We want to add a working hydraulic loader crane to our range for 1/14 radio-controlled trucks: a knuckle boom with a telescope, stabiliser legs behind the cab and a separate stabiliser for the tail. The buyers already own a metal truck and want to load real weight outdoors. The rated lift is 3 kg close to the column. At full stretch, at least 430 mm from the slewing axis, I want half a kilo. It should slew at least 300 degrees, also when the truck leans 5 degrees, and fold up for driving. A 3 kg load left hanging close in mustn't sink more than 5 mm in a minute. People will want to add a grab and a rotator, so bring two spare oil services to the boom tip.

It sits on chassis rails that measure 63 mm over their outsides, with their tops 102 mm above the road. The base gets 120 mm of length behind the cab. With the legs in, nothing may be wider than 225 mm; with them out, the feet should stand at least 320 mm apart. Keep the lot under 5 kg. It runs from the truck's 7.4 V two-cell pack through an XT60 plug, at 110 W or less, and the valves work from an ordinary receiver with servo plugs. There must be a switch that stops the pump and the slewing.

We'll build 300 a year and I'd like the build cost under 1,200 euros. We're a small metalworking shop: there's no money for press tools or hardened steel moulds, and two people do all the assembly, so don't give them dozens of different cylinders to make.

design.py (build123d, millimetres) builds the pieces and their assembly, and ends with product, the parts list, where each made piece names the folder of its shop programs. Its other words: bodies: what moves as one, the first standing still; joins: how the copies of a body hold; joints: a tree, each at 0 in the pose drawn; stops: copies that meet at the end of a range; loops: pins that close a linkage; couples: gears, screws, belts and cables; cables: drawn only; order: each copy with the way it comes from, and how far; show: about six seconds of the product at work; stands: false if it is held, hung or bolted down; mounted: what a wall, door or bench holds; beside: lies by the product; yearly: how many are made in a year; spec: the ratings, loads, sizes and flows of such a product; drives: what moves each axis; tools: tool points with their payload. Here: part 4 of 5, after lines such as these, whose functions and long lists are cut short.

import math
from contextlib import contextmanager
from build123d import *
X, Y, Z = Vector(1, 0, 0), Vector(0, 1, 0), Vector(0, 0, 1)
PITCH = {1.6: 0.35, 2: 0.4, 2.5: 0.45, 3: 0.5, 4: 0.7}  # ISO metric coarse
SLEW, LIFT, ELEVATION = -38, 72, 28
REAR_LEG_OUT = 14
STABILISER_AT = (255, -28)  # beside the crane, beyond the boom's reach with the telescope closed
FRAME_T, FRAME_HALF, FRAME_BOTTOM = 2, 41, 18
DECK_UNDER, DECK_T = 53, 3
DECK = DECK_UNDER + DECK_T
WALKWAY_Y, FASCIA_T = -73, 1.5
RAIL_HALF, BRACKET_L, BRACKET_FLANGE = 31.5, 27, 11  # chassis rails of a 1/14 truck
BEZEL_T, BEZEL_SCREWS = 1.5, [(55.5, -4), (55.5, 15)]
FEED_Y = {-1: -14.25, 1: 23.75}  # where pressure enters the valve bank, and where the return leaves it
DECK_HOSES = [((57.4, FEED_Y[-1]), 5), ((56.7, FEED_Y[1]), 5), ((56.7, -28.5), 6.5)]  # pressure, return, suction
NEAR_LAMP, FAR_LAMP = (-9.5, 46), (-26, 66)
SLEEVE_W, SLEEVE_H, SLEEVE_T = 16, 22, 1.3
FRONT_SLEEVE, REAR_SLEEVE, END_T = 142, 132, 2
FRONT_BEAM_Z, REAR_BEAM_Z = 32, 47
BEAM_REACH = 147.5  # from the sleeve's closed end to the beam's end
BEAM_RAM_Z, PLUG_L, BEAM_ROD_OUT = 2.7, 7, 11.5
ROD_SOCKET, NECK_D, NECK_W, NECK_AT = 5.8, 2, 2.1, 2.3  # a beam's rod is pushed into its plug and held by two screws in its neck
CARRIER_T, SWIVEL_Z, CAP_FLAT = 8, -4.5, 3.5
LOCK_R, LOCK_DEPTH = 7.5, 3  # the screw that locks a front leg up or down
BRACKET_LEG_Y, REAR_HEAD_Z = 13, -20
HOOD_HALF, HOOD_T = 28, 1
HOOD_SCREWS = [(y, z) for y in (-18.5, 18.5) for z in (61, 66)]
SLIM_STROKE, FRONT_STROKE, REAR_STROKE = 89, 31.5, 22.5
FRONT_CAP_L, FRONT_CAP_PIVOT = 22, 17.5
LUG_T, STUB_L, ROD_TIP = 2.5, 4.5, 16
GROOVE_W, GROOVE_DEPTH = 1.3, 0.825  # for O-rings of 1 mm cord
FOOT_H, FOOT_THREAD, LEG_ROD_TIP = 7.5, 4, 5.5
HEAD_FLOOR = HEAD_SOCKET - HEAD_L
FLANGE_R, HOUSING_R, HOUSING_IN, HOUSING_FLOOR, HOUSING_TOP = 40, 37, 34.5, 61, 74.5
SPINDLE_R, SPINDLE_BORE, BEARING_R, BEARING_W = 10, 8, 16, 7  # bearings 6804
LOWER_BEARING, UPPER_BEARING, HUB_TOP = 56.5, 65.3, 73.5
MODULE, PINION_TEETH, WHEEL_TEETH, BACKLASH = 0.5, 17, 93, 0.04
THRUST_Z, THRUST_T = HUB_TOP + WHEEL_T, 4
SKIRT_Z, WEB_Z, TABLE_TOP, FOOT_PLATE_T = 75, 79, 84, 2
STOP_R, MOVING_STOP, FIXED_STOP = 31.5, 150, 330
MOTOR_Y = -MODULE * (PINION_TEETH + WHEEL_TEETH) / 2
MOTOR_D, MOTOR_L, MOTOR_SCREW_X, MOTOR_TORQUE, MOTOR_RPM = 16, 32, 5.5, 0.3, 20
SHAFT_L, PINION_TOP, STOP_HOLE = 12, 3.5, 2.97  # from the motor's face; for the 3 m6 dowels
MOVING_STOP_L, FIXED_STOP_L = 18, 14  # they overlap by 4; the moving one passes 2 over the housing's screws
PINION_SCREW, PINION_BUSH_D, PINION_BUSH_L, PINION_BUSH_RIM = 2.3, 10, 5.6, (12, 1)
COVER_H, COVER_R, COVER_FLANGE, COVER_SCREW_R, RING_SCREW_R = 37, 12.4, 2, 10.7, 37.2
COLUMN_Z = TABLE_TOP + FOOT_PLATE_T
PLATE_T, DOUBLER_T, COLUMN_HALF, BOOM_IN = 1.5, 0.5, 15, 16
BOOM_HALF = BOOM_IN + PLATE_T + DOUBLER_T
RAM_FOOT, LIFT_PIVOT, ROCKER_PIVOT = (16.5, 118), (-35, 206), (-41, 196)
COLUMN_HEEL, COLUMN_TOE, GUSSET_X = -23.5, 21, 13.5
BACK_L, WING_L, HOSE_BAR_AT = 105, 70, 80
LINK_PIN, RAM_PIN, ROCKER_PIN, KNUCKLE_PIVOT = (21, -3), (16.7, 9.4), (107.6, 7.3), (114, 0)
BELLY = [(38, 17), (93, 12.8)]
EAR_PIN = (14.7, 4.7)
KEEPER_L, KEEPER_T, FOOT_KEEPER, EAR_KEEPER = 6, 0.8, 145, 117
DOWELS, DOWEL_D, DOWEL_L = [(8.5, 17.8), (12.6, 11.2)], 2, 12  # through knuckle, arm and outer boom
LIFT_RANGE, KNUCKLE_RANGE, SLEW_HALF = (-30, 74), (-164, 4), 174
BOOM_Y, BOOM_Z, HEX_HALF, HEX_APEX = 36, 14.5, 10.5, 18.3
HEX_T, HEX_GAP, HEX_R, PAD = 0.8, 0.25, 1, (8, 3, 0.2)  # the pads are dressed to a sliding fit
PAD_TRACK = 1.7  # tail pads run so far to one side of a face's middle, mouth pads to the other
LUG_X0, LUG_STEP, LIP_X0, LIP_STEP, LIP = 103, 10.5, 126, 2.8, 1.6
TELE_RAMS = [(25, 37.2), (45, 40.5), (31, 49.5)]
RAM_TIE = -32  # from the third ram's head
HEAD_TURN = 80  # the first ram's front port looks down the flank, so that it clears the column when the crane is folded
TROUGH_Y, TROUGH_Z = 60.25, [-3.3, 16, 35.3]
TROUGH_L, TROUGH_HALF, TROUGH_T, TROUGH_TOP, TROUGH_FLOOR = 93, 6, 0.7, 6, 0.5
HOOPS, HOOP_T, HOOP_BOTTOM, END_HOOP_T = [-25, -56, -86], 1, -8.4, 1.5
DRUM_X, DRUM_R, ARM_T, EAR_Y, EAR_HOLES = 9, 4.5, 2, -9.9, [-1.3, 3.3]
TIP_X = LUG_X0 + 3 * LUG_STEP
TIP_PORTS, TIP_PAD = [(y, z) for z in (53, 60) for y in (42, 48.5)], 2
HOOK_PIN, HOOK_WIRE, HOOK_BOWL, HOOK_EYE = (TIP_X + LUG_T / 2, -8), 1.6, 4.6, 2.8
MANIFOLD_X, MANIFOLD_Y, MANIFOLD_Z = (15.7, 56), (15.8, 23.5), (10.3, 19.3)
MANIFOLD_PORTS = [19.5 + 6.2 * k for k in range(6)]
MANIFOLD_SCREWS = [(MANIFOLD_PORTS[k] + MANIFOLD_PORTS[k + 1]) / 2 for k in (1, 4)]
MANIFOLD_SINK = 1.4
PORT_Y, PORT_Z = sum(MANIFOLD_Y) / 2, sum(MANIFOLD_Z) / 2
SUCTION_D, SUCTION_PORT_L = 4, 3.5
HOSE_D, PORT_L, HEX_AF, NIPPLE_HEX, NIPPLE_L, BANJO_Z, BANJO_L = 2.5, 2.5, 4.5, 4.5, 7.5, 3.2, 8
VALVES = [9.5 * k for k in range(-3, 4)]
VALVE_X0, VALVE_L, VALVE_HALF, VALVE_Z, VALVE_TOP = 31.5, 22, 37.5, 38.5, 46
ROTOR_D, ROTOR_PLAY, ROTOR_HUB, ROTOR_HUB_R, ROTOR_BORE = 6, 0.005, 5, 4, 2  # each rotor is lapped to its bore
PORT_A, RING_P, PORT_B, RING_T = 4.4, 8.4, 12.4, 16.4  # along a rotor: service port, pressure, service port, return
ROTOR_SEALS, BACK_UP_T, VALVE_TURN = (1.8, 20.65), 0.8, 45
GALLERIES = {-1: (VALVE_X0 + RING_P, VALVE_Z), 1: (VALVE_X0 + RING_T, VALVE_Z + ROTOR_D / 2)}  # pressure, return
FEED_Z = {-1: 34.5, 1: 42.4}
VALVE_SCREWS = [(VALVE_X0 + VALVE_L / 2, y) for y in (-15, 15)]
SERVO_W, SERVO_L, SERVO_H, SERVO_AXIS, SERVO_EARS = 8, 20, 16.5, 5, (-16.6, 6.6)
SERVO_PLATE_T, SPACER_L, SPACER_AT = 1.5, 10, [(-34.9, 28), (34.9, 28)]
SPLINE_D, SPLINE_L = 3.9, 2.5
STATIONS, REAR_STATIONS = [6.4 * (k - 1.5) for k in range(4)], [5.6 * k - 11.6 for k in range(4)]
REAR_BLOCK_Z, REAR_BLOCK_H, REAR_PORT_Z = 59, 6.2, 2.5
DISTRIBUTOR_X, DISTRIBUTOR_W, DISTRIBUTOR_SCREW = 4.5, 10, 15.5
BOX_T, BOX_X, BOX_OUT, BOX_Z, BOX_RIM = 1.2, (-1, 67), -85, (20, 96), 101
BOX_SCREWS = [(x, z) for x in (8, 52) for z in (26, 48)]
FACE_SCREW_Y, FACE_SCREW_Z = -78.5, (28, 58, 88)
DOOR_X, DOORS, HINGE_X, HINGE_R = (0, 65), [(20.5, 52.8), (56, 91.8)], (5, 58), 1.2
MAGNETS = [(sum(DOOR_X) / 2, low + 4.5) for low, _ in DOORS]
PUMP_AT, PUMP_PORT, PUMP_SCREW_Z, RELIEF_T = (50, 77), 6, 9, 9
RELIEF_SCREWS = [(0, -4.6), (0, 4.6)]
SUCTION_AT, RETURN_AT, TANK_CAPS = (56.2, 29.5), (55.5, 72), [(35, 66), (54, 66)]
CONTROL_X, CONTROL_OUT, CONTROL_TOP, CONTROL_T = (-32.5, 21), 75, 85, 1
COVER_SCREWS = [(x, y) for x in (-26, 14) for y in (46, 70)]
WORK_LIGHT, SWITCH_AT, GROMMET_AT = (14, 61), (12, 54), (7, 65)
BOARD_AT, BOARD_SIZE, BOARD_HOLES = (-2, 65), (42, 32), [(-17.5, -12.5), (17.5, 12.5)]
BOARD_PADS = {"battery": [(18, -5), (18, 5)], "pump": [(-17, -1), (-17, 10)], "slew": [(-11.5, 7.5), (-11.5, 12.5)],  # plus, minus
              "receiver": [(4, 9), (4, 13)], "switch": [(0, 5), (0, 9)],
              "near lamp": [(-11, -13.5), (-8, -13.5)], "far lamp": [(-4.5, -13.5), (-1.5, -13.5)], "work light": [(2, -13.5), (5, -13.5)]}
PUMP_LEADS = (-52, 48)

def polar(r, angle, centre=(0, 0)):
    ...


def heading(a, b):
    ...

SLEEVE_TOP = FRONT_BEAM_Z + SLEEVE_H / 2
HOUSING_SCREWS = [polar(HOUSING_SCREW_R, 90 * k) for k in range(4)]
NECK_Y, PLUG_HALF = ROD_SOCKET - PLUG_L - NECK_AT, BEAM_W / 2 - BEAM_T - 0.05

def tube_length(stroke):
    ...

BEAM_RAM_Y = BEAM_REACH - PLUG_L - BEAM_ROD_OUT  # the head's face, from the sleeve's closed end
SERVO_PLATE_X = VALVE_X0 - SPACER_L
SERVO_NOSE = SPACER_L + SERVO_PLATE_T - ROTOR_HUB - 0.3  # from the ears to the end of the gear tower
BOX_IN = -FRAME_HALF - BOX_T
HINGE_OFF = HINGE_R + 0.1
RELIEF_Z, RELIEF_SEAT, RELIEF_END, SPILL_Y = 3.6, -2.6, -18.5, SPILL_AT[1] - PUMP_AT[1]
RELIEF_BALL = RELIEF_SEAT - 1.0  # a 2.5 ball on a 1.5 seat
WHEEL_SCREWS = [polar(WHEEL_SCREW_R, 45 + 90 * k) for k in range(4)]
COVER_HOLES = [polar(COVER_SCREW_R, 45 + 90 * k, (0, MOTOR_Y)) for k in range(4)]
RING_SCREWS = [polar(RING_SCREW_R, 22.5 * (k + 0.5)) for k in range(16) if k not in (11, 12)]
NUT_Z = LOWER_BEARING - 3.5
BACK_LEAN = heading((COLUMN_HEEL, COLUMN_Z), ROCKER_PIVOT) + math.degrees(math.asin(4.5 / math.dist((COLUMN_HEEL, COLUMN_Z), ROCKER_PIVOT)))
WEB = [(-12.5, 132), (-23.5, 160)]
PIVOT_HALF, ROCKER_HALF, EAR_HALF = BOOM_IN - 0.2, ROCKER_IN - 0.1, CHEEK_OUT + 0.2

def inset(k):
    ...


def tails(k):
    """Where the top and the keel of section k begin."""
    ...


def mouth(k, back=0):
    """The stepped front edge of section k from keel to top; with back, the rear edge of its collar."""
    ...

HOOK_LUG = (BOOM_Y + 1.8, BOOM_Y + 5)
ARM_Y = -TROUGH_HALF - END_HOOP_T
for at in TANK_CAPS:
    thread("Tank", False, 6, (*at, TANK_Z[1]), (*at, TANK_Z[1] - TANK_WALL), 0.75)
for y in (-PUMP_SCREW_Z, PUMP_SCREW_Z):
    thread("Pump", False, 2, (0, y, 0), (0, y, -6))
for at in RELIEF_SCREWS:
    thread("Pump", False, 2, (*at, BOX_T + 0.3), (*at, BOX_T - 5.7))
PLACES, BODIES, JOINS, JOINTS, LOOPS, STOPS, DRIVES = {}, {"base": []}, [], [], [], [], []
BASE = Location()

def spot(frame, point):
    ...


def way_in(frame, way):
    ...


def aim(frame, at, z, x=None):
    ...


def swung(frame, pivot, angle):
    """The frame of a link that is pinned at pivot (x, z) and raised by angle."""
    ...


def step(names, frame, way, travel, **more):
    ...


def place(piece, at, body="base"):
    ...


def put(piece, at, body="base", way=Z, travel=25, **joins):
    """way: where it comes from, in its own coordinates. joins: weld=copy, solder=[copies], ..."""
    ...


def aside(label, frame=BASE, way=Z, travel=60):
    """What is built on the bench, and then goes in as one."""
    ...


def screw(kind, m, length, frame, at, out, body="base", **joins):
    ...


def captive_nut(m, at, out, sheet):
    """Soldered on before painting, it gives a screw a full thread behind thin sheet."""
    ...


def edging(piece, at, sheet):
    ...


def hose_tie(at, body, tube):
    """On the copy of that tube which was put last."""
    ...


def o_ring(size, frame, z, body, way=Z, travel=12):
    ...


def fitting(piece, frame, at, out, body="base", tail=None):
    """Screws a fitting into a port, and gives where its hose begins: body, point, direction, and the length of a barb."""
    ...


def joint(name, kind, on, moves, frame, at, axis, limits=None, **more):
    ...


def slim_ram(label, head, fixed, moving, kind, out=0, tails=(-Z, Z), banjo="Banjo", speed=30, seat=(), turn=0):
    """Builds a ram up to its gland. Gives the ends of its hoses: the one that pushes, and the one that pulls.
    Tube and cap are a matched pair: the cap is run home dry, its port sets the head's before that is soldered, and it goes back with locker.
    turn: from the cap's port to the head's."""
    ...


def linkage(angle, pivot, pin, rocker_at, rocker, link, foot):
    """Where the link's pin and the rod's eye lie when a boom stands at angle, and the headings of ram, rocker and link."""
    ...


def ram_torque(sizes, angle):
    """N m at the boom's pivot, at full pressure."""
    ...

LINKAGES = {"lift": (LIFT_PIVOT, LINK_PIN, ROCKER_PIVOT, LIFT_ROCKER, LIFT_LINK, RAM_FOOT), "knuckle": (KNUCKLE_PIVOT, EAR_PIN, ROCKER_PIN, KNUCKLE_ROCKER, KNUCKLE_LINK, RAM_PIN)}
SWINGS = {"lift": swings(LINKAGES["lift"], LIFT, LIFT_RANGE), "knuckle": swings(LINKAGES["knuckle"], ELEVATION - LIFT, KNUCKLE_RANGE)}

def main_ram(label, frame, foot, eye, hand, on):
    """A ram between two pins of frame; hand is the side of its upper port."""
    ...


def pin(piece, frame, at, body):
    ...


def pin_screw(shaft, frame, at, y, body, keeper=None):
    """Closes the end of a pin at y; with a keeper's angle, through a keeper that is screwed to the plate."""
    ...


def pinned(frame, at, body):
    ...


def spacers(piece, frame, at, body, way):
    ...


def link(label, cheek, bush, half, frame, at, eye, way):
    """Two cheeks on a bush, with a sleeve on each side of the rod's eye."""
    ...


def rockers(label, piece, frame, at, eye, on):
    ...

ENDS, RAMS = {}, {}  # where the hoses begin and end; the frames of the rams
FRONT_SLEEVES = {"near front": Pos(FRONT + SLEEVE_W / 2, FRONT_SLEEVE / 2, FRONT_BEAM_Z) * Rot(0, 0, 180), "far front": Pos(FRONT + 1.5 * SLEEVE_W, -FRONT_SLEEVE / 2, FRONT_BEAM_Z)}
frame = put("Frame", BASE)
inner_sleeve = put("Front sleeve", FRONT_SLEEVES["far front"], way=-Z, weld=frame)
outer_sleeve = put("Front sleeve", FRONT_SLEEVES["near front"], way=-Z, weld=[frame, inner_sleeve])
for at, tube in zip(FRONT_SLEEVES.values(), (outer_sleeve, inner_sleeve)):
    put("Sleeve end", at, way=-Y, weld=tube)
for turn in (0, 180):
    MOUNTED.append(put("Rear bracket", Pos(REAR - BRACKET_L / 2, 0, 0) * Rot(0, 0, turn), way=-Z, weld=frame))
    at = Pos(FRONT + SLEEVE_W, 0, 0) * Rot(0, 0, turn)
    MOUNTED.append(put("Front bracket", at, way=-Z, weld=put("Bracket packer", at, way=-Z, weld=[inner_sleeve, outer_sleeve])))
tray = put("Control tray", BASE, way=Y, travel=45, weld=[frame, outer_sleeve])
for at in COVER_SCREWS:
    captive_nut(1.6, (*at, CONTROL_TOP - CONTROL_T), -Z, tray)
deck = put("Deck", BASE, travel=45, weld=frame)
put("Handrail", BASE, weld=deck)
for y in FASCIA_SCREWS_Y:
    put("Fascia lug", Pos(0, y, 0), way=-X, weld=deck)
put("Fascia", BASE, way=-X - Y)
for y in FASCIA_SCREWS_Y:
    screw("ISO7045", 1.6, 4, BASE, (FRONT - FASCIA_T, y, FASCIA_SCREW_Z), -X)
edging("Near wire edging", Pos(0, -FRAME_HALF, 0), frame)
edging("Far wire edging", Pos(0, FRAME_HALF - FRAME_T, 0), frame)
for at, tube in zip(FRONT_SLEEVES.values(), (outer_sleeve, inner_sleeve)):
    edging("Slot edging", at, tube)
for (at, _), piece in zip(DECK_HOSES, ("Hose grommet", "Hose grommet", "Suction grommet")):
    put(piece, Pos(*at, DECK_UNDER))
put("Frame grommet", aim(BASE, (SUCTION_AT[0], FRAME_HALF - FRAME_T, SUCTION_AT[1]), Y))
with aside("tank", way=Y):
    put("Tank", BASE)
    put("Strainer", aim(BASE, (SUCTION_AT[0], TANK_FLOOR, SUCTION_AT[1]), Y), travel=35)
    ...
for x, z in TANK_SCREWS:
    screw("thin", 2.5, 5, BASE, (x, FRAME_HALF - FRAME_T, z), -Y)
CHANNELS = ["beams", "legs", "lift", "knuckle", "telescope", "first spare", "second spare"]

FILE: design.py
with aside("valve bank", way=X, travel=70):
    block = put("Valve block", BASE)
    for x, z in GALLERIES.values():
        for hand in (1, -1):
            screw("ISO4026", 4, 4, BASE, (x, hand * VALVE_HALF, z), hand * Y, glue=block)
    screw("ISO4026", 3, 3, BASE, (GALLERIES[-1][0], FEED_Y[-1], VALVE_TOP), Z, glue=block)
    for channel, y in zip(CHANNELS, VALVES):  # each O-ring enters from its own end, and passes no window
        body, rotor = f"{channel} valve", aim(BASE, (VALVE_X0, y, VALVE_Z), X, Z) * Rot(0, 0, VALVE_TURN)
        with aside(body, way=-X, travel=30):
            spool = put("Valve rotor", rotor, body)
            o_ring(4.2, rotor, ROTOR_SEALS[0], body, travel=25)
        o_ring(4.2, rotor, ROTOR_SEALS[1], body)
        put("Back-up ring", rotor * Pos(0, 0, ROTOR_SEALS[1] + GROOVE_W / 2), body, travel=5)
        screw("thin", 3, 4, rotor, (0, 0, VALVE_L + 0.1), Z, body, glue=spool)
    for y, z in SPACER_AT:
        put("Servo spacer", aim(BASE, (VALVE_X0, y, z), -X))
    put("Servo plate", BASE, way=-X)
    for y, z in SPACER_AT:
        screw("ISO4762", 2, 16, BASE, (SERVO_PLATE_X - SERVO_PLATE_T, y, z), -X)
    for k, (channel, y) in enumerate(zip(CHANNELS, VALVES), 1):
        body, servo = f"{channel} valve", aim(BASE, (SERVO_PLATE_X - SERVO_PLATE_T, y, VALVE_Z), X, Z)
        unit = [place("Servo case", servo), place("Servo output", servo, body)]
        step(unit, servo, -Z, 25)
        for x in SERVO_EARS:
            screw("ISO4762", 1.6, 3, servo, (x, 0, -1), -Z)
        screw("ISO4026", 2, 2, BASE, (VALVE_X0 + 1.5 - ROTOR_HUB, y, VALVE_Z + SPLINE_D / 2 + 1.99), Z, body, glue=f"Valve rotor-{k}")
        joint(body, "hinge", "base", body, servo, (0, 0, SERVO_NOSE), Z, (-VALVE_TURN, VALVE_TURN))
        DRIVES.append({"joint": body, "by": unit, "rated": 0.05, "peak": 0.12, "speed": 490})
        ENDS[channel] = [fitting("Banjo", BASE, (VALVE_X0 + dx, y, VALVE_TOP), Z, tail=(*polar(1, turn), 0)) for dx, turn in ((PORT_A, 180), (PORT_B, 146))]
    ENDS["return"] = fitting("Banjo", BASE, (VALVE_X0 + VALVE_L, FEED_Y[1], FEED_Z[1]), X, tail=Z)
    pipe_banjos = [put("Pipe banjo", aim(BASE, (VALVE_X0 + VALVE_L, FEED_Y[-1], FEED_Z[-1]), X, Z), travel=6)]
for at in VALVE_SCREWS:
    screw("ISO4762", 3, 6, BASE, (*at, FRAME_BOTTOM), -Z)
with aside("bezel", way=X, travel=25):
    bezel = put("Bezel", BASE)
    for at in BEZEL_SCREWS:
        captive_nut(2, (*at, DECK_UNDER - BEZEL_T), -Z, bezel)
for at in BEZEL_SCREWS:
    screw("ISO7045", 2, 6, BASE, (*at, DECK), Z)
DISTRIBUTOR = Pos(DISTRIBUTOR_X, 0, FRAME_BOTTOM)
with aside("front distributor", way=-Z, travel=30):
    put("Front distributor", DISTRIBUTOR)
    for k, y in enumerate(STATIONS):
        ENDS["front", k] = [fitting("Nipple", DISTRIBUTOR, at, out) for at, out in (((0, y, 0), Z), ((-DISTRIBUTOR_W / 2, y, -4.5), -X), ((DISTRIBUTOR_W / 2, y, -4.5), X))]
        fitting("Port plug", DISTRIBUTOR, (0, y, -9), -Z)
for y in (-DISTRIBUTOR_SCREW, DISTRIBUTOR_SCREW):
    screw("ISO4762", 2, 12, DISTRIBUTOR, (0, y, -9), -Z)

# Pump box
PUMP_FACE = aim(BASE, (PUMP_AT[0], BOX_IN, PUMP_AT[1]), Y, X)
RELIEF = PUMP_FACE * Pos(0, 0, BOX_T + 0.3) * Rot(0, 0, 180)  # its setting screw faces the deck
with aside("pump box", way=-Y):
    box = put("Pump box", BASE)
    put("Pump box lid", Pos(0, 0, BOX_Z[0]), way=-Z, weld=box)
    put("Pump box lid", Pos(0, 0, BOX_Z[1] - BOX_T), weld=box)
    unit = [place("Pump", PUMP_FACE), place("Pump bell", PUMP_FACE, "pump rotor")]
    step(unit, PUMP_FACE, -Z, 55)
    joint("pump", "hinge", "base", "pump rotor", PUMP_FACE, (0, 0, -27), Z)
    DRIVES.append({"joint": "pump", "by": unit, "rated": 0.1, "peak": 0.15, "speed": 30000})
    for y in (-PUMP_SCREW_Z, PUMP_SCREW_Z):
        screw("ISO7045", 2, 6, PUMP_FACE, (0, y, BOX_T), Z)
    with aside("relief valve", way=Y, travel=20):
        block = put("Relief block", RELIEF)
        put("Relief ball", RELIEF * Pos(PUMP_PORT, RELIEF_BALL, RELIEF_Z), way=-Y)
        put("Relief spring", aim(RELIEF, (PUMP_PORT, RELIEF_BALL - 0.85, RELIEF_Z), -Y))
        screw("ISO4026", 4, 4, RELIEF, (PUMP_PORT, RELIEF_END, RELIEF_Z), -Y, glue=block)
        for x in (-PUMP_PORT, PUMP_PORT):
            o_ring(2, RELIEF * Pos(x, 0, 0), 0.375, "base", -Z)
        ENDS["pump in"] = fitting("Suction banjo", RELIEF, (-PUMP_PORT, 0, RELIEF_T), Z, tail=-Y)
        ENDS["spill"] = fitting("Nipple", RELIEF, (PUMP_PORT, SPILL_Y, RELIEF_T), Z)
        pipe_banjos.append(put("Pipe banjo", aim(RELIEF, (PUMP_PORT, 0, RELIEF_T), Z, Y), travel=6))
    for at in RELIEF_SCREWS:
        screw("ISO4762", 2, 12, RELIEF, (*at, RELIEF_T), Z)
for x, z in BOX_SCREWS:
    screw("ISO7045", 2, 4, BASE, (x, BOX_IN, z), -Y)
put("Pressure pipe", BASE, travel=60, crimp=pipe_banjos)  # each nut swages its olive onto the pipe
put("Pump grommet", aim(BASE, (BOX_X[0], *PUMP_LEADS), X), travel=10)
with aside("pump box doors", way=-Y, travel=20):
    face = put("Pump box face", BASE)
    for x, inward in zip(BOX_X, (X, -X)):
        for z in FACE_SCREW_Z:
            captive_nut(1.6, Vector(x, FACE_SCREW_Y, z) + (2 * BOX_T + 0.05) * inward, inward, face)
    for k, (piece, (low, high), swing) in enumerate(zip(("Lower door", "Upper door"), DOORS, (173, 183)), 1):
        body = piece.lower()
        plate = put(piece, BASE, body, -Y)
        for x in HINGE_X:
            hinge = Pos(x, BOX_OUT - HINGE_OFF, high + HINGE_R)
            unit = [place("Hinge fork", hinge), place("Hinge barrel", hinge, body)]
            step(unit, hinge, -Y, 10)
            JOINS.extend([[unit[0], face, "weld"], [unit[1], plate, "weld"]])
        put("Door handle", Pos(sum(DOOR_X) / 2, BOX_OUT - BOX_T, low + 8), body, -Y, weld=plate)
        joint(body, "hinge", "base", body, hinge, (0, 0, 0), -X, (0, swing), holds_by=[f"Door magnet-{k}", plate])
    for x, z in MAGNETS:  # each holds its steel door with about 4 N
        put("Door magnet", aim(BASE, (x, BOX_OUT, z), Y), travel=5, glue=face)
for x, out in zip(BOX_X, (-X, X)):
    for z in FACE_SCREW_Z:
        screw("ISO7045", 1.6, 4, BASE, (x, FACE_SCREW_Y, z), out)

# Control box
BOARD = aim(BASE, (BOARD_AT[0], CONTROL_OUT - CONTROL_T - 3, BOARD_AT[1]), -Y, X)
SWITCH = aim(BASE, (*SWITCH_AT, SLEEVE_TOP), -Z, X)
put("Battery grommet", Pos(*GROMMET_AT, SLEEVE_TOP), way=-Z)
put("Main switch", SWITCH, way=-Z, travel=60)
put("Switch nut", SWITCH)
for at in BOARD_HOLES:
    put("Board spacer", BOARD * Pos(*at, -3), way=-X, travel=60)
with aside("power board", BOARD, -X):
    board = put("Power board", BOARD)
    put("Receiver regulator", BOARD * Pos(-2, -4.5, 1.6), glue=board)  # its pins are soft-soldered
for at in BOARD_HOLES:
    screw("ISO7045", 2, 8, BOARD, (*at, -3 - CONTROL_T), -Z)
    put("Nut M2", BOARD * Pos(*at, 1.6), travel=4)
PUMP_CONTROLLER, SLEW_CONTROLLER = aim(BASE, (-5, FRAME_HALF + CONTROL_T, 71), Y, X), Pos(-18, 60, SLEEVE_TOP + CONTROL_T)
put("Pump controller", PUMP_CONTROLLER, way=-X, travel=60, glue=tray)  # both controllers sit on adhesive foam tape
put("Slew controller", SLEW_CONTROLLER, way=-X, travel=40, glue=tray)
put("Marker lamp", aim(BASE, (FAR_LAMP[0], CONTROL_OUT, FAR_LAMP[1]), Y, X), glue=tray)
put("Marker lamp", aim(BASE, (NEAR_LAMP[0], WALKWAY_Y - FASCIA_T, NEAR_LAMP[1]), -Y, X), glue="Fascia-1")
cover = put("Control cover", BASE, travel=70)

for at in COVER_SCREWS:
    screw("ISO7045", 1.6, 4, BASE, (*at, CONTROL_TOP + CONTROL_T), Z)
put("Work light", Pos(*WORK_LIGHT, CONTROL_TOP + CONTROL_T) * Rot(0, 0, 180), glue=cover)


def outrigger(label, sleeve, head, head_at, leg=None):
    """A beam with its ram, slid into its sleeve."""
    body, ram = f"{label} beam", aim(sleeve, (0, BEAM_RAM_Y, BEAM_RAM_Z), Y, -Z)
    with aside(body, sleeve, Y, 165):
        tube = put("Beam", sleeve * Pos(0, BEAM_REACH, 0), body)
        carrier = put(head, head_at, body, Y, solder=tube)
        if leg:
            leg(label, body, carrier, head_at)
        with aside(f"{body} ram", sleeve, -Y, 140):
            ENDS[body] = slim_ram(body, ram, "base", body, "beam", tails=(-Z, None))
            put("Ram guide", ram)
            put("Slim gland", ram)
        for hand in (1, -1):
            screw("ISO4026", 2, 5, sleeve, (hand * (NECK_D / 2 + 5), BEAM_REACH + NECK_Y, BEAM_RAM_Z), hand * X, body, glue=carrier)
    screw("ISO10642", 2, 6, sleeve, (0, -END_T, BEAM_RAM_Z), -Y)
    joint(body, "slide", "base", body, ram, (0, 0, 0), Z, (0, SLIM_STROKE))
    return body


# Front outriggers. One valve works all four legs, so they are always run to the end of their stroke: there no leg can take
# another's oil, and the shut valve makes them rigid. On its subframe the crane stands so high that they then lift the truck 3 off its springs.
ROAD_Z = FRONT_BEAM_Z + SWIVEL_Z - (FRONT_CAP_PIVOT + tube_length(FRONT_STROKE) - HEAD_FLOOR + LEG_ROD_TIP + FOOT_H + FRONT_STROKE) + 3
FRONT_LEGS = {}
for label, sleeve_at in FRONT_SLEEVES.items():
    end = sleeve_at * Pos(0, BEAM_REACH, 0)
    slider, barrel, leg = outrigger(label, sleeve_at, "Leg carrier", end), f"{label} leg barrel", f"{label} leg"
    carrier = f"Leg carrier-{len(PLACES['Leg carrier'])}"
    head = FRONT_LEGS[label] = aim(end, (0, CARRIER_T + CAP_FLAT, SWIVEL_Z + FRONT_CAP_PIVOT + tube_length(FRONT_STROKE) - HEAD_FLOOR), Z, -X)
    with aside(leg, end, Y, 20):
        ENDS[leg] = slim_ram(leg, head, barrel, leg, "front", tails=(-Z, -Z), speed=20)
        put("Leg collar", head, barrel)
        put("Leg gland", head, barrel)
        put("Foot", head * Pos(0, 0, LEG_ROD_TIP + FOOT_H) * Rot(180, 0, 0), leg, -Z)
        for z in (-27, -44):
            hose_tie(head * Pos(0, 0, z), barrel, "Front leg tube")
    pivot = aim(end, (0, CARRIER_T, SWIVEL_Z), Y)
    put("Wave washer", pivot * Pos(0, 0, 2 * CAP_FLAT), slider)
    put("Swivel screw", pivot, slider)
    cap, lock, lock_at = f"Front leg cap-{len(PLACES['Front leg cap'])}", f"{label} lock", (0, CARRIER_T + 2 * CAP_FLAT, SWIVEL_Z + LOCK_R)
    locking = screw("ISO4026", 3, 10, end, lock_at, Y, lock)
    joint(lock, "screw", barrel, lock, end, lock_at, Y, (0, 20 * 360), pitch=PITCH[3], comes_out=True)
    joint(f"{label} swivel", "hinge", slider, barrel, pivot, (0, 0, 0), -Z, (0, 180), after={slider: 60, lock: 7 * 360}, lifted=True, holds_by=[locking, carrier])
    STOPS.extend({"joint": f"{label} swivel", "at": at, "between": [cap, carrier]} for at in (0, 180))
    joint(leg, "slide", barrel, leg, head, (0, 0, 0), Z, (0, FRONT_STROKE))

# Slew drive
COLUMN = Rot(0, 0, SLEW)
MOTOR = COLUMN * Pos(0, MOTOR_Y, COLUMN_Z)
MESH = 90 + ((SLEW - 90) * WHEEL_TEETH - 180) / PINION_TEETH  # the pinion's turn that sets its teeth between the wheel's
PINION = MOTOR * Rot(0, 0, MESH)
with aside("slew drive"):
    housing = put("Slew housing", BASE)
    put("Fixed stop", Pos(*polar(STOP_R, FIXED_STOP), DECK), press=housing)
    for z, way in ((LOWER_BEARING, -Z), (UPPER_BEARING, Z)):
        step([place("Bearing outer", Pos(0, 0, z)), place("Bearing inner", Pos(0, 0, z), "column")], BASE, way, 15)
        if z == LOWER_BEARING:
            put("Bearing spacer", Pos(0, 0, z + BEARING_W), "column")
    put("Slew wheel", BASE)
    for at in WHEEL_SCREWS:
        screw("ISO10642", 2, 8, BASE, (*at, THRUST_Z), Z)
    step([place("Thrust washer", Pos(0, 0, THRUST_Z)), place("Thrust rollers", Pos(0, 0, THRUST_Z + 1), "column")], BASE, Z, 15)
    with aside("turntable", travel=40):
        table = put("Turntable", COLUMN, "column")
        put("Moving stop", COLUMN * Pos(*polar(STOP_R, MOVING_STOP), TABLE_TOP - MOVING_STOP_L), "column", press=table)
    put("Spindle nut", COLUMN * Pos(0, 0, NUT_Z), "column", -Z, glue=table)
for at in HOUSING_SCREWS:
    screw("ISO4762", 3, 8, BASE, (*at, HOUSING_FLOOR), Z)
RATIO = WHEEL_TEETH / PINION_TEETH
joint("slew", "hinge", "base", "column", BASE, (0, 0, UPPER_BEARING), Z, (-SLEW_HALF - SLEW, SLEW_HALF - SLEW))
joint("pinion", "hinge", "column", "pinion", MOTOR, (0, 0, 0), Z)

# Column
BACK = swung(COLUMN, (COLUMN_HEEL, COLUMN_Z), BACK_LEAN) * Pos(PLATE_T * math.tan(math.radians(BACK_LEAN - 90)), 0, 0)
with aside("column"):
    foot = put("Foot plate", COLUMN, "column")
    sides = [put("Column near side", COLUMN * Pos(0, -COLUMN_HALF, 0), "column", weld=foot), put("Column far side", COLUMN * Pos(0, COLUMN_HALF - PLATE_T, 0), "column", weld=foot)]
    put("Column web", swung(COLUMN, WEB[0], heading(*WEB)), "column", -Z, 50, weld=sides)
    put("Column back", BACK, "column", Z + X, weld=[foot, *sides])
    for plate, turn in zip(sides, (180, 0)):
        for x in (-GUSSET_X, GUSSET_X):
            put("Gusset", COLUMN * Rot(0, 0, turn) * Pos(x, COLUMN_HALF, COLUMN_Z), "column", Y, weld=[foot, plate])
    for piece, (x, z), half in (("Pivot bush", LIFT_PIVOT, PIVOT_HALF), ("Rocker bush", ROCKER_PIVOT, ROCKER_HALF)):
        put(piece, aim(COLUMN, (x, -half, z), Y), "column", travel=45, solder=sides)
    put("Spindle grommet", Pos(0, 0, TABLE_TOP), "column", -Z)
    put("Hose bar", BACK * Pos(HOSE_BAR_AT, 0, 0), "column", -Z, 40)
    for y in (-10, 0, 10):
        screw("ISO7045", 1.6, 3, BACK, (HOSE_BAR_AT, y, PLATE_T), Z, "column")
for at in RING_SCREWS:
    screw("ISO4762", 1.6, 6, COLUMN, (*at, COLUMN_Z), Z, "column")
with aside("slew motor", travel=30):
    put("Motor plate", COLUMN, "column")
    motor = [place("Slew motor", MOTOR, "column"), place("Slew motor shaft", PINION, "pinion")]
    step(motor, BASE, Z, 25)
    for x in (-MOTOR_SCREW_X, MOTOR_SCREW_X):
        screw("ISO10642", 2, 5, MOTOR, (x, 0, -FOOT_PLATE_T), -Z, "column")
    put("Pinion bush", PINION * Pos(0, 0, -FOOT_PLATE_T), "column", -Z, glue=table)
    pinion = put("Slew pinion", PINION * Pos(0, 0, -PINION_TOP) * Rot(180, 0, 0), "pinion")
    screw("ISO4026", 2, 2, PINION, (3, 0, -PINION_TOP - PINION_SCREW), X, "pinion", glue=pinion)
DRIVES.append({"joint": "slew", "by": motor, "rated": round(0.9 * MOTOR_TORQUE * RATIO, 1), "peak": round(1.8 * MOTOR_TORQUE * RATIO, 1), "speed": round(6 * MOTOR_RPM / RATIO)})
put("Motor cover", MOTOR, "column", travel=40)
for at in COVER_HOLES:
    screw("ISO4762", 1.6, 6, COLUMN, (*at, COLUMN_Z + COVER_FLANGE), Z, "column")
put("Lead bush", aim(COLUMN, (0, PLATE_T - COLUMN_HALF, COLUMN_Z + COVER_H - 3.5), -Y), "column", -Z, 8, press=sides[0])

# Inner boom and lift linkage
INNER = swung(COLUMN, LIFT_PIVOT, LIFT)
LIFT_LINK_AT, LIFT_EYE, _ = linkage(LIFT, *LINKAGES["lift"])
EAR_AT, KNUCKLE_EYE, _ = linkage(ELEVATION - LIFT, *LINKAGES["knuckle"])
with aside("inner boom", INNER, X, 30):
    back = put("Boom back", INNER, "inner boom")
    sides = [put("Boom side", INNER * Pos(0, y, 0), "inner boom", way, weld=back) for y, way in ((-BOOM_IN - PLATE_T, -Y), (BOOM_IN, Y))]
    put("Boom belly", swung(INNER, BELLY[0], heading(*BELLY)), "inner boom", -Z, 35, weld=sides)
    for plate, y, way in zip(sides, (-BOOM_HALF, BOOM_HALF - DOUBLER_T), (-Y, Y)):
        for piece in ("Heel doubler", "Nose doubler"):
            put(piece, INNER * Pos(0, y, 0), "inner boom", way, solder=plate)
    put("Rocker bush", aim(INNER, (ROCKER_PIN[0], -ROCKER_HALF, ROCKER_PIN[1]), Y), "inner boom", travel=45, solder=sides)
pinned(INNER, (0, 0), "inner boom")
joint("lift", "hinge", "column", "inner boom", INNER, (0, 0, 0), -Y, [angle - LIFT for angle in LIFT_RANGE])
with aside("knuckle ram", INNER, -Z, 50):
    knuckle_ram, ENDS["knuckle ram"] = main_ram("knuckle", INNER, RAM_PIN, KNUCKLE_EYE, -1, "inner boom")
spacers("Boom spacer", INNER, RAM_PIN, "inner boom", -Z)
pinned(INNER, RAM_PIN, "inner boom")
link("lift", "Lift cheek", "Link bush", PIVOT_HALF, COLUMN, LIFT_LINK_AT, LIFT_EYE, X - 0.3 * Z)
pinned(INNER, LINK_PIN, "inner boom")
joint("lift link", "hinge", "inner boom", "lift link", INNER, (LINK_PIN[0], 0, LINK_PIN[1]), -Y, SWINGS["lift"]["link"])
with aside("lift ram", COLUMN, X, 50):
    lift_ram, ENDS["lift ram"] = main_ram("lift", COLUMN, RAM_FOOT, LIFT_EYE, 1, "column")
spacers("Foot spacer", COLUMN, RAM_FOOT, "column", X)
shaft = pin("Foot pin", COLUMN, RAM_FOOT, "column")
pin_screw(shaft, COLUMN, RAM_FOOT, -COLUMN_HALF, "column")
pin_screw(shaft, COLUMN, RAM_FOOT, COLUMN_HALF, "column", FOOT_KEEPER)
rockers("lift", "Lift rocker", COLUMN, ROCKER_PIVOT, LIFT_EYE, "column")

# Outer boom, extensions and hook
OUTER = swung(INNER, KNUCKLE_PIVOT, ELEVATION - LIFT)
SECTIONS = ["outer boom", "first extension", "second extension", "third extension"]
TROUGHS = [OUTER * Pos(LUG_X0 + k * LUG_STEP, TROUGH_Y, z) for k, z in enumerate(TROUGH_Z)]
joint("knuckle", "hinge", "inner boom", "outer boom", OUTER, (0, 0, 0), -Y, [angle - ELEVATION + LIFT for angle in KNUCKLE_RANGE])


def slide_pads(k, tube, at_mouth):
    """On the four sloping faces: outside on the tail, or inside in the mouth."""
    depth, out = inset(k) + HEX_T * at_mouth, -1 if at_mouth else 1
    half, apex, slope = HEX_HALF - depth, HEX_APEX - depth / math.cos(math.radians(30)), math.radians(30)
    (lip, _), _, _, (lug, _) = mouth(k)
    for x, up in zip((lug - PAD[0] - 0.5, lip - PAD[0] - 0.5) if at_mouth else (tail + 1 for tail in tails(k)), (1, -1)):
        for hand in (1, -1):
            y = half / 2 - out * PAD_TRACK * math.cos(slope)
            at = (x, BOOM_Y + hand * y, BOOM_Z + up * (apex - y * math.tan(slope)))
            put("Slide pad", aim(OUTER, at, (0, out * hand * math.sin(slope), out * up * math.cos(slope)), X), SECTIONS[k], travel=5, solder=tube)


with aside("outer boom", OUTER, X, 30):
    for k, (body, lip) in enumerate(zip(SECTIONS, ("Outer collar", "First collar", "Second collar", "Boom tip"))):
        with aside(f"{body} section", OUTER, X, 160):
            tube = put(body.capitalize(), OUTER, body)
            put(lip, OUTER, body, X, 40, solder=tube)
            if k < 3:
                slide_pads(k, tube, True)
            if k:
                slide_pads(k, tube, False)
            else:
                arm = put("Knuckle arm", OUTER, body, -Y, solder=tube)
                for x, z in DOWELS:
                    put("Knuckle dowel", aim(OUTER, (x, BOOM_Y - HEX_HALF + HEX_T - 0.1, z), -Y), body, press=arm)
                put("Knuckle", OUTER, body, -Y, solder=arm)
        if k:
            put("Nut M3", ram * Pos(0, 0, LUG_STEP + LUG_T), body, travel=5)
        if k == 3:
            break
        label, ram = f"telescope {k + 1}", aim(OUTER, (LUG_X0 + k * LUG_STEP, *TELE_RAMS[k]), X, Z if k else -Y)
        RAMS[label] = ram
        with aside(f"{label} ram", OUTER, -X, 150):
            ENDS[label] = slim_ram(label, ram, body, SECTIONS[k + 1], "telescope", **({"tails": (-Z, Y + 2 * Z), "turn": HEAD_TURN}, {"banjo": "Twin banjo"}, {})[k])
        put("Slim gland", ram, body)
        if k == 2:
            hose_tie(ram * Pos(0, 0, RAM_TIE), body, "Slim tube")
        put("Thin nut M3", ram * Pos(0, 0, LUG_STEP - 1.5), SECTIONS[k + 1])
        joint(label, "slide", body, SECTIONS[k + 1], OUTER, (LIP_X0, BOOM_Y, BOOM_Z), X, (0, SLIM_STROKE))
        with aside(f"trough {k + 1}", OUTER, Y, 30):
            trough = put("Trough", TROUGHS[k], body)
            for x in HOOPS:
                put("Hoop", TROUGHS[k] * Pos(x, 0, 0), body, -Z, solder=trough)
            put("Drum arm", TROUGHS[k], body, X, solder=put("End hoop", TROUGHS[k], body, -Z, solder=trough))
            drum = aim(TROUGHS[k], (DRUM_X, ARM_Y + ARM_T, 0), Y)
            put("Hose drum", drum, body)
            screw("ISO4762", 2, 10, drum, (0, 0, 8), Z, body)
        for z in EAR_HOLES:
            screw("ISO4762", 1.6, 4, TROUGHS[k], (LUG_T, EAR_Y, z), X, body)
    ENDS["tip"] = [fitting("Nipple", OUTER, (TIP_X - TIP_PAD, *at), -X, body) for at in TIP_PORTS]
    for at in TIP_PORTS:
        fitting("Port plug", OUTER, (TIP_X + LUG_T + TIP_PAD, *at), X, body)
    HOOK = swung(OUTER * Pos(0, HOOK_LUG[0] - 0.3 - HOOK_WIRE, 0), HOOK_PIN, 180)
    hook_washer = put("Hook washer", aim(HOOK, (0, HOOK_WIRE, 0), Y), body, -Z)
    put("Hook", HOOK, "hook", -Y)
    screw("ISO4762", 2, 6, HOOK, (0, -HOOK_WIRE, 0), -Y, body, glue="Boom tip-1")
    joint("hook", "hinge", body, "hook", HOOK, (0, 0, 0), -Y, (-2, 235), holds_by=[hook_washer, "Hook-1"])
    put("Manifold", OUTER, "outer boom", X, 45)
    for x in MANIFOLD_SCREWS:
        screw("ISO4762", 1.6, 8, OUTER, (x, MANIFOLD_Y[0] + MANIFOLD_SINK, PORT_Z), -Y, "outer boom")
    ENDS["manifold in"] = [fitting("Banjo", OUTER, (x, PORT_Y, MANIFOLD_Z[1] - 0.05), Z, "outer boom", -2 * X - 3 * Y) for x in MANIFOLD_PORTS]
    ENDS["manifold out"] = [fitting("Nipple", OUTER, (x, PORT_Y, MANIFOLD_Z[0] + 0.05), -Z, "outer boom") for x in MANIFOLD_PORTS]
    ENDS["manifold side"] = fitting("Nipple", OUTER, (MANIFOLD_PORTS[0], MANIFOLD_Y[0], PORT_Z), -Y, "outer boom")
    ENDS["manifold front"] = fitting("Nipple", OUTER, (MANIFOLD_X[1], PORT_Y, PORT_Z), X, "outer boom")
pinned(INNER, KNUCKLE_PIVOT, "inner boom")
link("knuckle", "Knuckle cheek", "Ear bush", EAR_HALF, INNER, EAR_AT, KNUCKLE_EYE, X - 1.2 * Z)
joint("knuckle link", "hinge", "outer boom", "knuckle link", OUTER, (EAR_PIN[0], 0, EAR_PIN[1]), -Y, SWINGS["knuckle"]["link"])
pin_screw(pin("Boom pin", OUTER, EAR_PIN, "outer boom"), OUTER, EAR_PIN, -BOOM_HALF, "outer boom", EAR_KEEPER)
rockers("knuckle", "Knuckle rocker", INNER, ROCKER_PIN, KNUCKLE_EYE, "inner boom")

# Rear stabiliser. It bolts to the tail of the truck; its long hoses are cut to suit, so it comes dry, with four bare banjos.
STABILISER = Pos(*STABILISER_AT, 0)
REAR_SLEEVES = {label: STABILISER * Rot(0, 0, turn) * Pos(SLEEVE_W / 2, -REAR_SLEEVE / 2, REAR_BEAM_Z) for label, turn in (("near rear", 180), ("far rear", 0))}
REAR_BLOCK, FLIP = STABILISER * Pos(0, 0, REAR_BLOCK_Z), Rot(0, 180, 0)


def rear_leg(label, beam, bracket, end):
    leg, head = f"{label} leg", aim(end, (0, BRACKET_LEG_Y, REAR_HEAD_Z), -Z, -Y)
    ENDS[leg] = slim_ram(leg, head, beam, leg, "rear", REAR_LEG_OUT, speed=20, seat=bracket)
    put("Rear leg collar", head, beam, travel=35)
    put("Leg gland", head, beam, travel=35)
    put("Foot", head * Pos(0, 0, LEG_ROD_TIP + REAR_LEG_OUT + FOOT_H) * Rot(180, 0, 0), leg, -Z)
    joint(leg, "slide", beam, leg, head, (0, 0, 0), Z, (-REAR_LEG_OUT, REAR_STROKE - REAR_LEG_OUT), lifted=True)


CRANE = {name for names in BODIES.values() for name in names}
with aside("stabiliser", travel=100):
    tubes = []
    for at in REAR_SLEEVES.values():
        tubes.append(put("Rear sleeve", at * FLIP, way=-X, weld=list(tubes)))
        put("Rear end plate", at * FLIP, way=-Y, weld=tubes[-1])
    hood = put("Hood", STABILISER, weld=tubes[1])
    for way, cheek_y, packer_y, plate_y in ((-Y, -HOOD_HALF - HOOD_T, -RAIL_HALF, -RAIL_HALF - FRAME_T), (Y, HOOD_HALF, HOOD_HALF + HOOD_T, RAIL_HALF)):
        cheek = put("Hood cheek", STABILISER * Pos(0, cheek_y, 0), way=way, weld=[hood, tubes[0]])
        packer = put("Drop packer", STABILISER * Pos(0, packer_y, 0), way=way, weld=cheek)
        put("Drop plate", STABILISER * Pos(0, plate_y, 0), way=way, weld=packer)
    for at, tube in zip(REAR_SLEEVES.values(), tubes):
        edging("Slot edging", at * FLIP, tube)
    with aside("rear distributor", way=-X, travel=45):
        put("Rear distributor", REAR_BLOCK)
        for k, x in enumerate(REAR_STATIONS):
            ENDS["rear", k] = [fitting("Nipple", REAR_BLOCK, (x, 6 * hand, REAR_PORT_Z), hand * Y) for hand in (1, -1)]
            fitting("Banjo", REAR_BLOCK, (x, 0, REAR_BLOCK_H), Z, tail=(*polar(1, 128 * (-1) ** k), 0))
    for y, z in HOOD_SCREWS:
        screw("ISO7045", 1.6, 4, STABILISER, (SLEEVE_W, y, z), X)
    for label, sleeve_at in REAR_SLEEVES.items():
        outrigger(label, sleeve_at * FLIP, "Leg bracket", sleeve_at * Pos(0, BEAM_REACH, 0), rear_leg)
BESIDE = [name for names in BODIES.values() for name in names if name not in CRANE]

for label, by, angle, speed in (("lift", lift_ram, LIFT, 20), ("knuckle", knuckle_ram, ELEVATION - LIFT, 25)):
    torque = ram_torque(LINKAGES[label], angle)
    DRIVES.append({"joint": label, "by": by, "rated": torque, "peak": torque, "speed": speed})


# ---------------------------------------------------------------- hoses and wires
# A route is a list of corners, each on a body; cable() rounds them as widely as they allow.

CABLES = []
HOSE, RED_WIRE, BLACK_WIRE, SERVO_WIRE = "#1c1e22 rubber", "#d8281e plastic", "#1c1e22 plastic", "#f08a3c plastic"


def on(body, frame, *points):
    return [(body, Vector(spot(frame, point))) for point in points]


def leaving(end, straight=3 * HOSE_D):
    body, point, way, *barb = end
    return [(body, Vector(point) - sum(barb) * Vector(way)), (body, Vector(point) + straight * Vector(way))]


def entering(end, straight=3 * HOSE_D):
    return leaving(end, straight)[::-1]


def terminal(frame, point, way, body="base"):
    return body, spot(frame, point), way_in(frame, way)


def cable(route, d=HOSE_D, finish=HOSE, widest=60):
    bodies, points = zip(*route)
    ways = [(b - a).normalized() for a, b in zip(points, points[1:])]
    turns = [0, *(math.tan(math.radians(a.get_angle(b)) / 2) for a, b in zip(ways, ways[1:])), 0]
    room = [(b - a).length / max(s + t, 1e-6) for a, b, s, t in zip(points, points[1:], turns, turns[1:])]
    stations = [(bodies[0], points[0], ways[0])]
    for k in range(1, len(points) - 1):
        radius, before, after = min(room[k - 1], room[k], widest), ways[k - 1], ways[k]
        stations.append((bodies[k], points[k] - radius * turns[k] * before, before))
        if turns[k] > 0.6:
            stations.append((bodies[k], points[k] + radius * (math.hypot(1, turns[k]) - 1) * (after - before).normalized(), (before + after).normalized()))
        stations.append((bodies[k], points[k] + radius * turns[k] * after, after))
    stations.append((bodies[-1], points[-1], ways[-1]))
    kept = stations[:1]
    for station in stations[1:-1]:
        if min((station[1] - other[1]).length for other in (kept[-1], stations[-1])) > 1.5:
            kept.append(station)
    CABLES.append({"d": d, "finish": finish, "through": [[body, [round(v, 2) for v in point], [round(v, 3) for v in way]] for body, point, way in kept + stations[-1:]]})


def bundle_tie(body, frame, at, way, head, piece="Bundle tie"):
    """Gives the frame in which a bundle passes through it, along z."""
    seat = aim(frame, at, way, Vector(way).cross(Vector(head)).cross(Vector(way)))
    step([place(piece, seat, body)], seat, None, 0, in_place="tied")
    return seat


def over_servos(end, k):
    """The rear port's hose of a valve passes between the banjos of the front ports."""
    y = end[1][1] + 0.3 * (k % 2 == 0)
    return on("base", BASE, (19, y, 49.5))


def through(body, tie, k, count, r=2.6, straight=7):
    x, y = polar(r, 360 * k / count)
    return on(body, tie, (x, y, -straight), (x, y, 0), (x, y, straight))


# Oil of grade 32: tank, strainer, pump, copper pipe to the pressure gallery, seven valves, return gallery, tank.
# The pump gives 0.25 l/min and loses about 0.4 bar on the suction side. What the rams don't take, 17 W at most, spills through the relief valve to the tank.
_, (RETURN_WAY, _), (SUCTION_WAY, _) = DECK_HOSES
cable(leaving(ENDS["tank out"], 12) + on("base", BASE, (SUCTION_AT[0], 10, SUCTION_AT[1]), (*SUCTION_WAY, SUCTION_AT[1]), (*SUCTION_WAY, DECK + 3)) + entering(ENDS["pump in"], 3), SUCTION_D, widest=12.5)
cable(leaving(ENDS["spill"]) + entering(ENDS["tank spill"]))
cable(leaving(ENDS["return"], 3) + on("base", BASE, (*RETURN_WAY, 87.5)) + entering(ENDS["tank in"]))

# Ten hoses rise through the spindle: two to the lift ram, two to the knuckle ram, six to the manifold.
# The telescope's pair takes the manifold's two outer ports, the spare pairs the four between.
BOOM_LINES = [end for channel in ("lift", "knuckle") for end in ENDS[channel][::-1]] + [ENDS["telescope"][1], *ENDS["first spare"][::-1], *ENDS["second spare"][::-1], ENDS["telescope"][0]]
for k, end in enumerate(BOOM_LINES):
    slot, y = polar(5.4, 33 * k - 100), 2.7 * (k - 5.5)
    route = leaving(end, 1) + over_servos(end, k) + on("base", BASE, (*slot, 43.5 + k % 2), (*slot, NUT_Z)) + on("column", BASE, (*slot, COLUMN_Z + 8))
    if k > 1:
        route += on("column", COLUMN, (-22, y, 135), (-30.5, y, 168), (-32, y, 197.4), *([(-42.8, y, 203.9)] if k < 4 else [(-55, y, 207)]))  # slack for folding
    if k == 0:
        route += on("lift barrel", RAMS["lift"], (14, 0, 5)) + entering(ENDS["lift ram"][1], 15)
    elif k == 1:
        route += entering(ENDS["lift ram"][0], 12)
    elif k == 2:
        route += on("inner boom", INNER, (7, y, 11.5)) + entering(ENDS["knuckle ram"][0], 5)
    elif k == 3:
        route += on("inner boom", INNER, (5, y, 9), (12, y, 3.2), (22, y - 0.5, 1.8)) + on("knuckle barrel", RAMS["knuckle"], (10, -6, 18)) + entering(ENDS["knuckle ram"][1], 14)
    else:
        n = 9 - k
        x, lane = MANIFOLD_PORTS[n], 7.5 - 2.6 * n
        route += on("inner boom", INNER, (14, y, 16), (30, y + 2, 24.5), (50, y - 9, 23), (70, lane + 6, 21), (90, lane, 19)) + on("outer boom", OUTER, (-10, lane, 9), (5, lane, 11), (8.5, lane - 1, 22.5 + 0.8 * n))
        route += on("outer boom", OUTER, *[(x - 16, 5 - 0.6 * n, 25 + 1.1 * n)] * (n > 1)) + entering(ENDS["manifold in"][n], 4 + 0.5 * n)
    cable(route)

# The first telescope ram hangs on the manifold. Six hoses go on under the boom and through the troughs:
# the outer two to the second ram and from there to the third, the inner four to the spare ports at the tip.
cable(leaving(ENDS["manifold side"], 6) + on("outer boom", OUTER, (22, 2, 31), (3, 17, 31)) + entering(ENDS["telescope 1"][0], 4))
cable(leaving(ENDS["manifold front"], 5) + entering(ENDS["telescope 1"][1], 5))
KEEL_TIE = bundle_tie("outer boom", OUTER, (58, 39, -20), (1, 0.8, 0.05), Z)
LOOP_TIE = bundle_tie(SECTIONS[2], OUTER, (27.5, 41.5, 72), (-0.15, -0.2, 1), -X)
LANES = [(-1.3, 1), (-3.9, 0), (-1.3, 0), (1.3, 0), (3.9, 0), (1.3, 1)]  # y in a trough, and layer on the drum


def round_drum(k, lane, start, end):
    (y, layer), gap = lane, HOSE_D + 0.1
    r, low, high = DRUM_R + HOSE_D / 2 + 0.1 + layer * gap, -4.3 - layer * gap, 2.8 + layer * gap
    return on(SECTIONS[k], TROUGHS[k], (start, y, low), (1, y, low), (DRUM_X + r, y, -r - 0.9), (DRUM_X + r, y, r + 0.3), (-2, y, high + 2.2), (-14, y, high), (end, y, high))


def rear_loop(k, lane):
    y, grow = lane[0], 2.6 * lane[1]
    return on(SECTIONS[k], TROUGHS[k], (-112, y, 1.5 + grow), (-124 + grow, y, 13)) + on(SECTIONS[k + 1], TROUGHS[k + 1], (-127 + grow, y, 9 - grow), (-110, y, 1 - grow))


for k, (at, way) in enumerate((((-118, 0, 7.4), (-1, 0, 1)), ((-121, 0, 19), (1, 0, 2)))):
    bundle_tie(SECTIONS[k], TROUGHS[k], at, way, -Y, "Loop tie")
for k, (end, lane) in enumerate(zip(ENDS["manifold out"], LANES)):
    route = leaving(end, 11 + 1.2 * (5 - k)) + through("outer boom", KEEL_TIE, k, 6, straight=4 + 2 * (5 - k)) + on("outer boom", TROUGHS[0], (-33, lane[0] - 1, -9 - 2 * lane[1])) + round_drum(0, lane, -26, -TROUGH_L) + rear_loop(0, lane)
    if k == 0:
        route += round_drum(1, lane, -TROUGH_L, -40) + on(SECTIONS[1], OUTER, (55, 52, 27), (32, 51.2, 35)) + entering(ENDS["telescope 2"][0][1], 13)
    elif k == 5:
        route += on(SECTIONS[1], OUTER, (14, 51.2, 17), (40, 51.2, 31), (66, 51.2, 48)) + entering(ENDS["telescope 2"][1][0], 9)
    else:
        dx, dy = polar(2.2, 90 * k)
        route += round_drum(1, lane, -TROUGH_L, -TROUGH_L) + rear_loop(1, lane) + round_drum(2, lane, -TROUGH_L, -62) + on(SECTIONS[2], OUTER, (46, TROUGH_Y - 1 + lane[0], 46))
        route += through(SECTIONS[2], LOOP_TIE, k, 4, 2.6, 13) + on(SECTIONS[3], OUTER, (42, 42 + dy, 90 + dx), (78, 43 + dy, 80 + dx)) + entering(ENDS["tip"][k - 1], 14)
    cable(route)
cable(leaving(ENDS["telescope 2"][0][0], 5) + on(SECTIONS[1], OUTER, (30, 40.5, 47.3), (72, 42, 47.3)) + on(SECTIONS[2], OUTER, (72, 30, 57.5)) + entering(ENDS["telescope 3"][0]))
cable(leaving(ENDS["telescope 2"][1][1], 5) + on(SECTIONS[1], OUTER, (40, 45, 51.5)) + on(SECTIONS[2], OUTER, (40, 35.5, 64), (72, 33.5, 62)) + on(SECTIONS[2], RAMS["telescope 3"], *[(6, 0, RAM_TIE + dz) for dz in (-6, 0, 5)]) + entering(ENDS["telescope 3"][1], 4))

# Outriggers: beams out, beams in, legs down, legs up. The hoses enter each sleeve by its slot and run along inside the beam.
# A leg's hoses travel with its beam: each has a loop that pays out the stroke, under the frame or on top of the stabiliser
SLACK_X, SLACK_Y = 64, 70
for k, end in enumerate(ENDS["beams"][::-1] + ENDS["legs"][::-1]):
    cable(leaving(end, 1) + over_servos(end, k) + entering(ENDS["front", k][0], 21))


def along_beam(label, sleeve, k, way_out, straight):
    """The route of line k from the slot of a sleeve to its ram; way_out leads a leg's hose from the beam's slot."""
    beam, x = f"{label} beam", (0, 0, -3.6, 3.6)[k]
    if k == 0:
        return entering(ENDS[beam][0], 12)
    if k == 1:
        return on("base", sleeve, (3.4, 5, -19), (3.4, 5, -3.4), (3.4, 20, -3.4), (0, 45, -5)) + entering(ENDS[beam][1])
    return on("base", sleeve, (x, 8, -19), (x, 8, -6.4)) + on(beam, sleeve, (x, 40, -6.4), (x, 125, -6.4)) + way_out + entering(ENDS[f"{label} leg"][k - 2], straight)

for k in range(4):
    for side_k, (label, sleeve_at) in enumerate(FRONT_SLEEVES.items()):
        way_out = on(f"{label} beam", sleeve_at, (1.8 * (2 * k - 5), BEAM_REACH - 2, -4), (k - 3, BEAM_REACH - 2, -16 - k), (-13 - k, BEAM_REACH + 3, -15 - k))
        if k == 3:
            way_out += on(f"{label} leg barrel", FRONT_LEGS[label], (8, -4.8, -72), (6.5, -4.8, -55), (6, 0, -47), (6, 0, -24.5))
        hand, x, z, wide = 1 - 2 * side_k, 3 + 3 * k, FRAME_BOTTOM + 0.5, 2.7 * (k - 2)
        if hand > 0:
            loop = [(-16, 14 + 2.7 * k, 12 - 2.6 * k), (-2.4, 20.2, 13.4 - 2.6 * k), (x - 2, 22, 14 - k)] if k < 2 else [(-16, STATIONS[k] + 5, 2), (SLACK_X + 2.7 - wide, 8 + 1.6 * wide, 2), (SLACK_X + 2.7 - wide, 28 - wide, 9), (x + 14, 25 - wide, 13)]
        else:
            loop = [(23 + k, -20, 13)] if k < 2 else [(SLACK_X + wide, STATIONS[k], 12), (SLACK_X + wide, -16 - wide, 11), (x + 14, -17 - wide, 12)]
        under = [*loop, (x, hand * 24, z), (x, hand * 38, z), (x - 4, hand * (52 + k), 5 + 2.7 * (k % 2)), *[(-12, 60 + k, 5 + 2.7 * (k % 2))] * (hand > 0)]
        cable(leaving(ENDS["front", k][1 + side_k], 10) + on("base", BASE, *under) + along_beam(label, sleeve_at, k, way_out, 9 if k == 2 else 3))
    for side_k, (label, sleeve_at) in enumerate(REAR_SLEEVES.items()):
        hand, way_out = 1 - 2 * side_k, on(f"{label} beam", sleeve_at * FLIP, (1.4 * (2 * k - 5), 138, -6.4))
        if k < 2:
            route = leaving(ENDS["rear", k][side_k], 20)
        else:
            x = -11.3 + 2.6 * (k - 2 + 2 * side_k)
            route = leaving(ENDS["rear", k][1 - side_k], SLACK_Y - 13.5) + on("base", STABILISER, (x - 2, -hand * SLACK_Y, 72), (x + 2, -hand * 28, 67.5), (x, -hand * 8, 73.3), (x, hand * 8, 73.3), (x + 2, hand * 28, 67.5))
        cable(route + along_beam(label, sleeve_at * FLIP, k, way_out, 10.6))

# Rails. 7.4 V, 20 A: two-cell lithium pack (not supplied), XT60 plug, 25 A in-line fuse, 1.5 mm2 wire, 20 A fuse on the power board.
# Switched, 7.4 V, 20 A: a transistor on the board, whose gate the main switch works (under 1 mA), feeds
#   the pump controller (30 A, set to draw 8 A at most, on 1.5 mm2; it stops the pump at 3.2 V a cell) and three wires of 1 mm2 to the pump motor (5 A at full pressure);
#   behind a 3 A fuse the slew controller (5 A; it cuts out when the column stalls on its stop) and two wires up the spindle
#   to the slew motor (1.5 A stalled); three lamps, each behind its resistor (20 mA).
# Unswitched, 7.4 V, 3 A fuse: the 6 V regulator on the board, and from it through the red plug to the radio receiver (not supplied), which feeds the seven valve servos (0.4 A each).
# Signals: nine three-core leads to the receiver, seven from the servos and two from the controllers.
#   The controllers have no receiver supply (BEC) of their own, so their plus cores join nothing to the unswitched rail.
# Stop: the main switch cuts pump and slew motor. The servos stay live, so a released stick or the receiver's failsafe still shuts each valve.
# A shut valve's lapped lands pass about 0.3 mm3/s at full load: the hook then sinks some 2.5 mm a minute. There are no brakes or encoders.
PAIR = (RED_WIRE, BLACK_WIRE)
PLUGS = [(-247, 36, 160), (-244, 73, 180), (-260, 88, 165), (-270, 108, 145), (-246, 100, 118), (-268, 140, 120), (-215, 116, 120), (-164, 163, -55), (-184, 172, 115)]
LEAD_TIE = bundle_tie("base", BASE, (-99, 15, 33), (-1, 0.5, -0.25), Z)


def on_floor(piece, x, y, angle):
    at = Pos(x, y, 0) * Rot(0, 0, angle)
    put(piece, at)
    return at


def pad(name, k):
    return terminal(BOARD, (*BOARD_PADS[name][k], 1.6), Z)
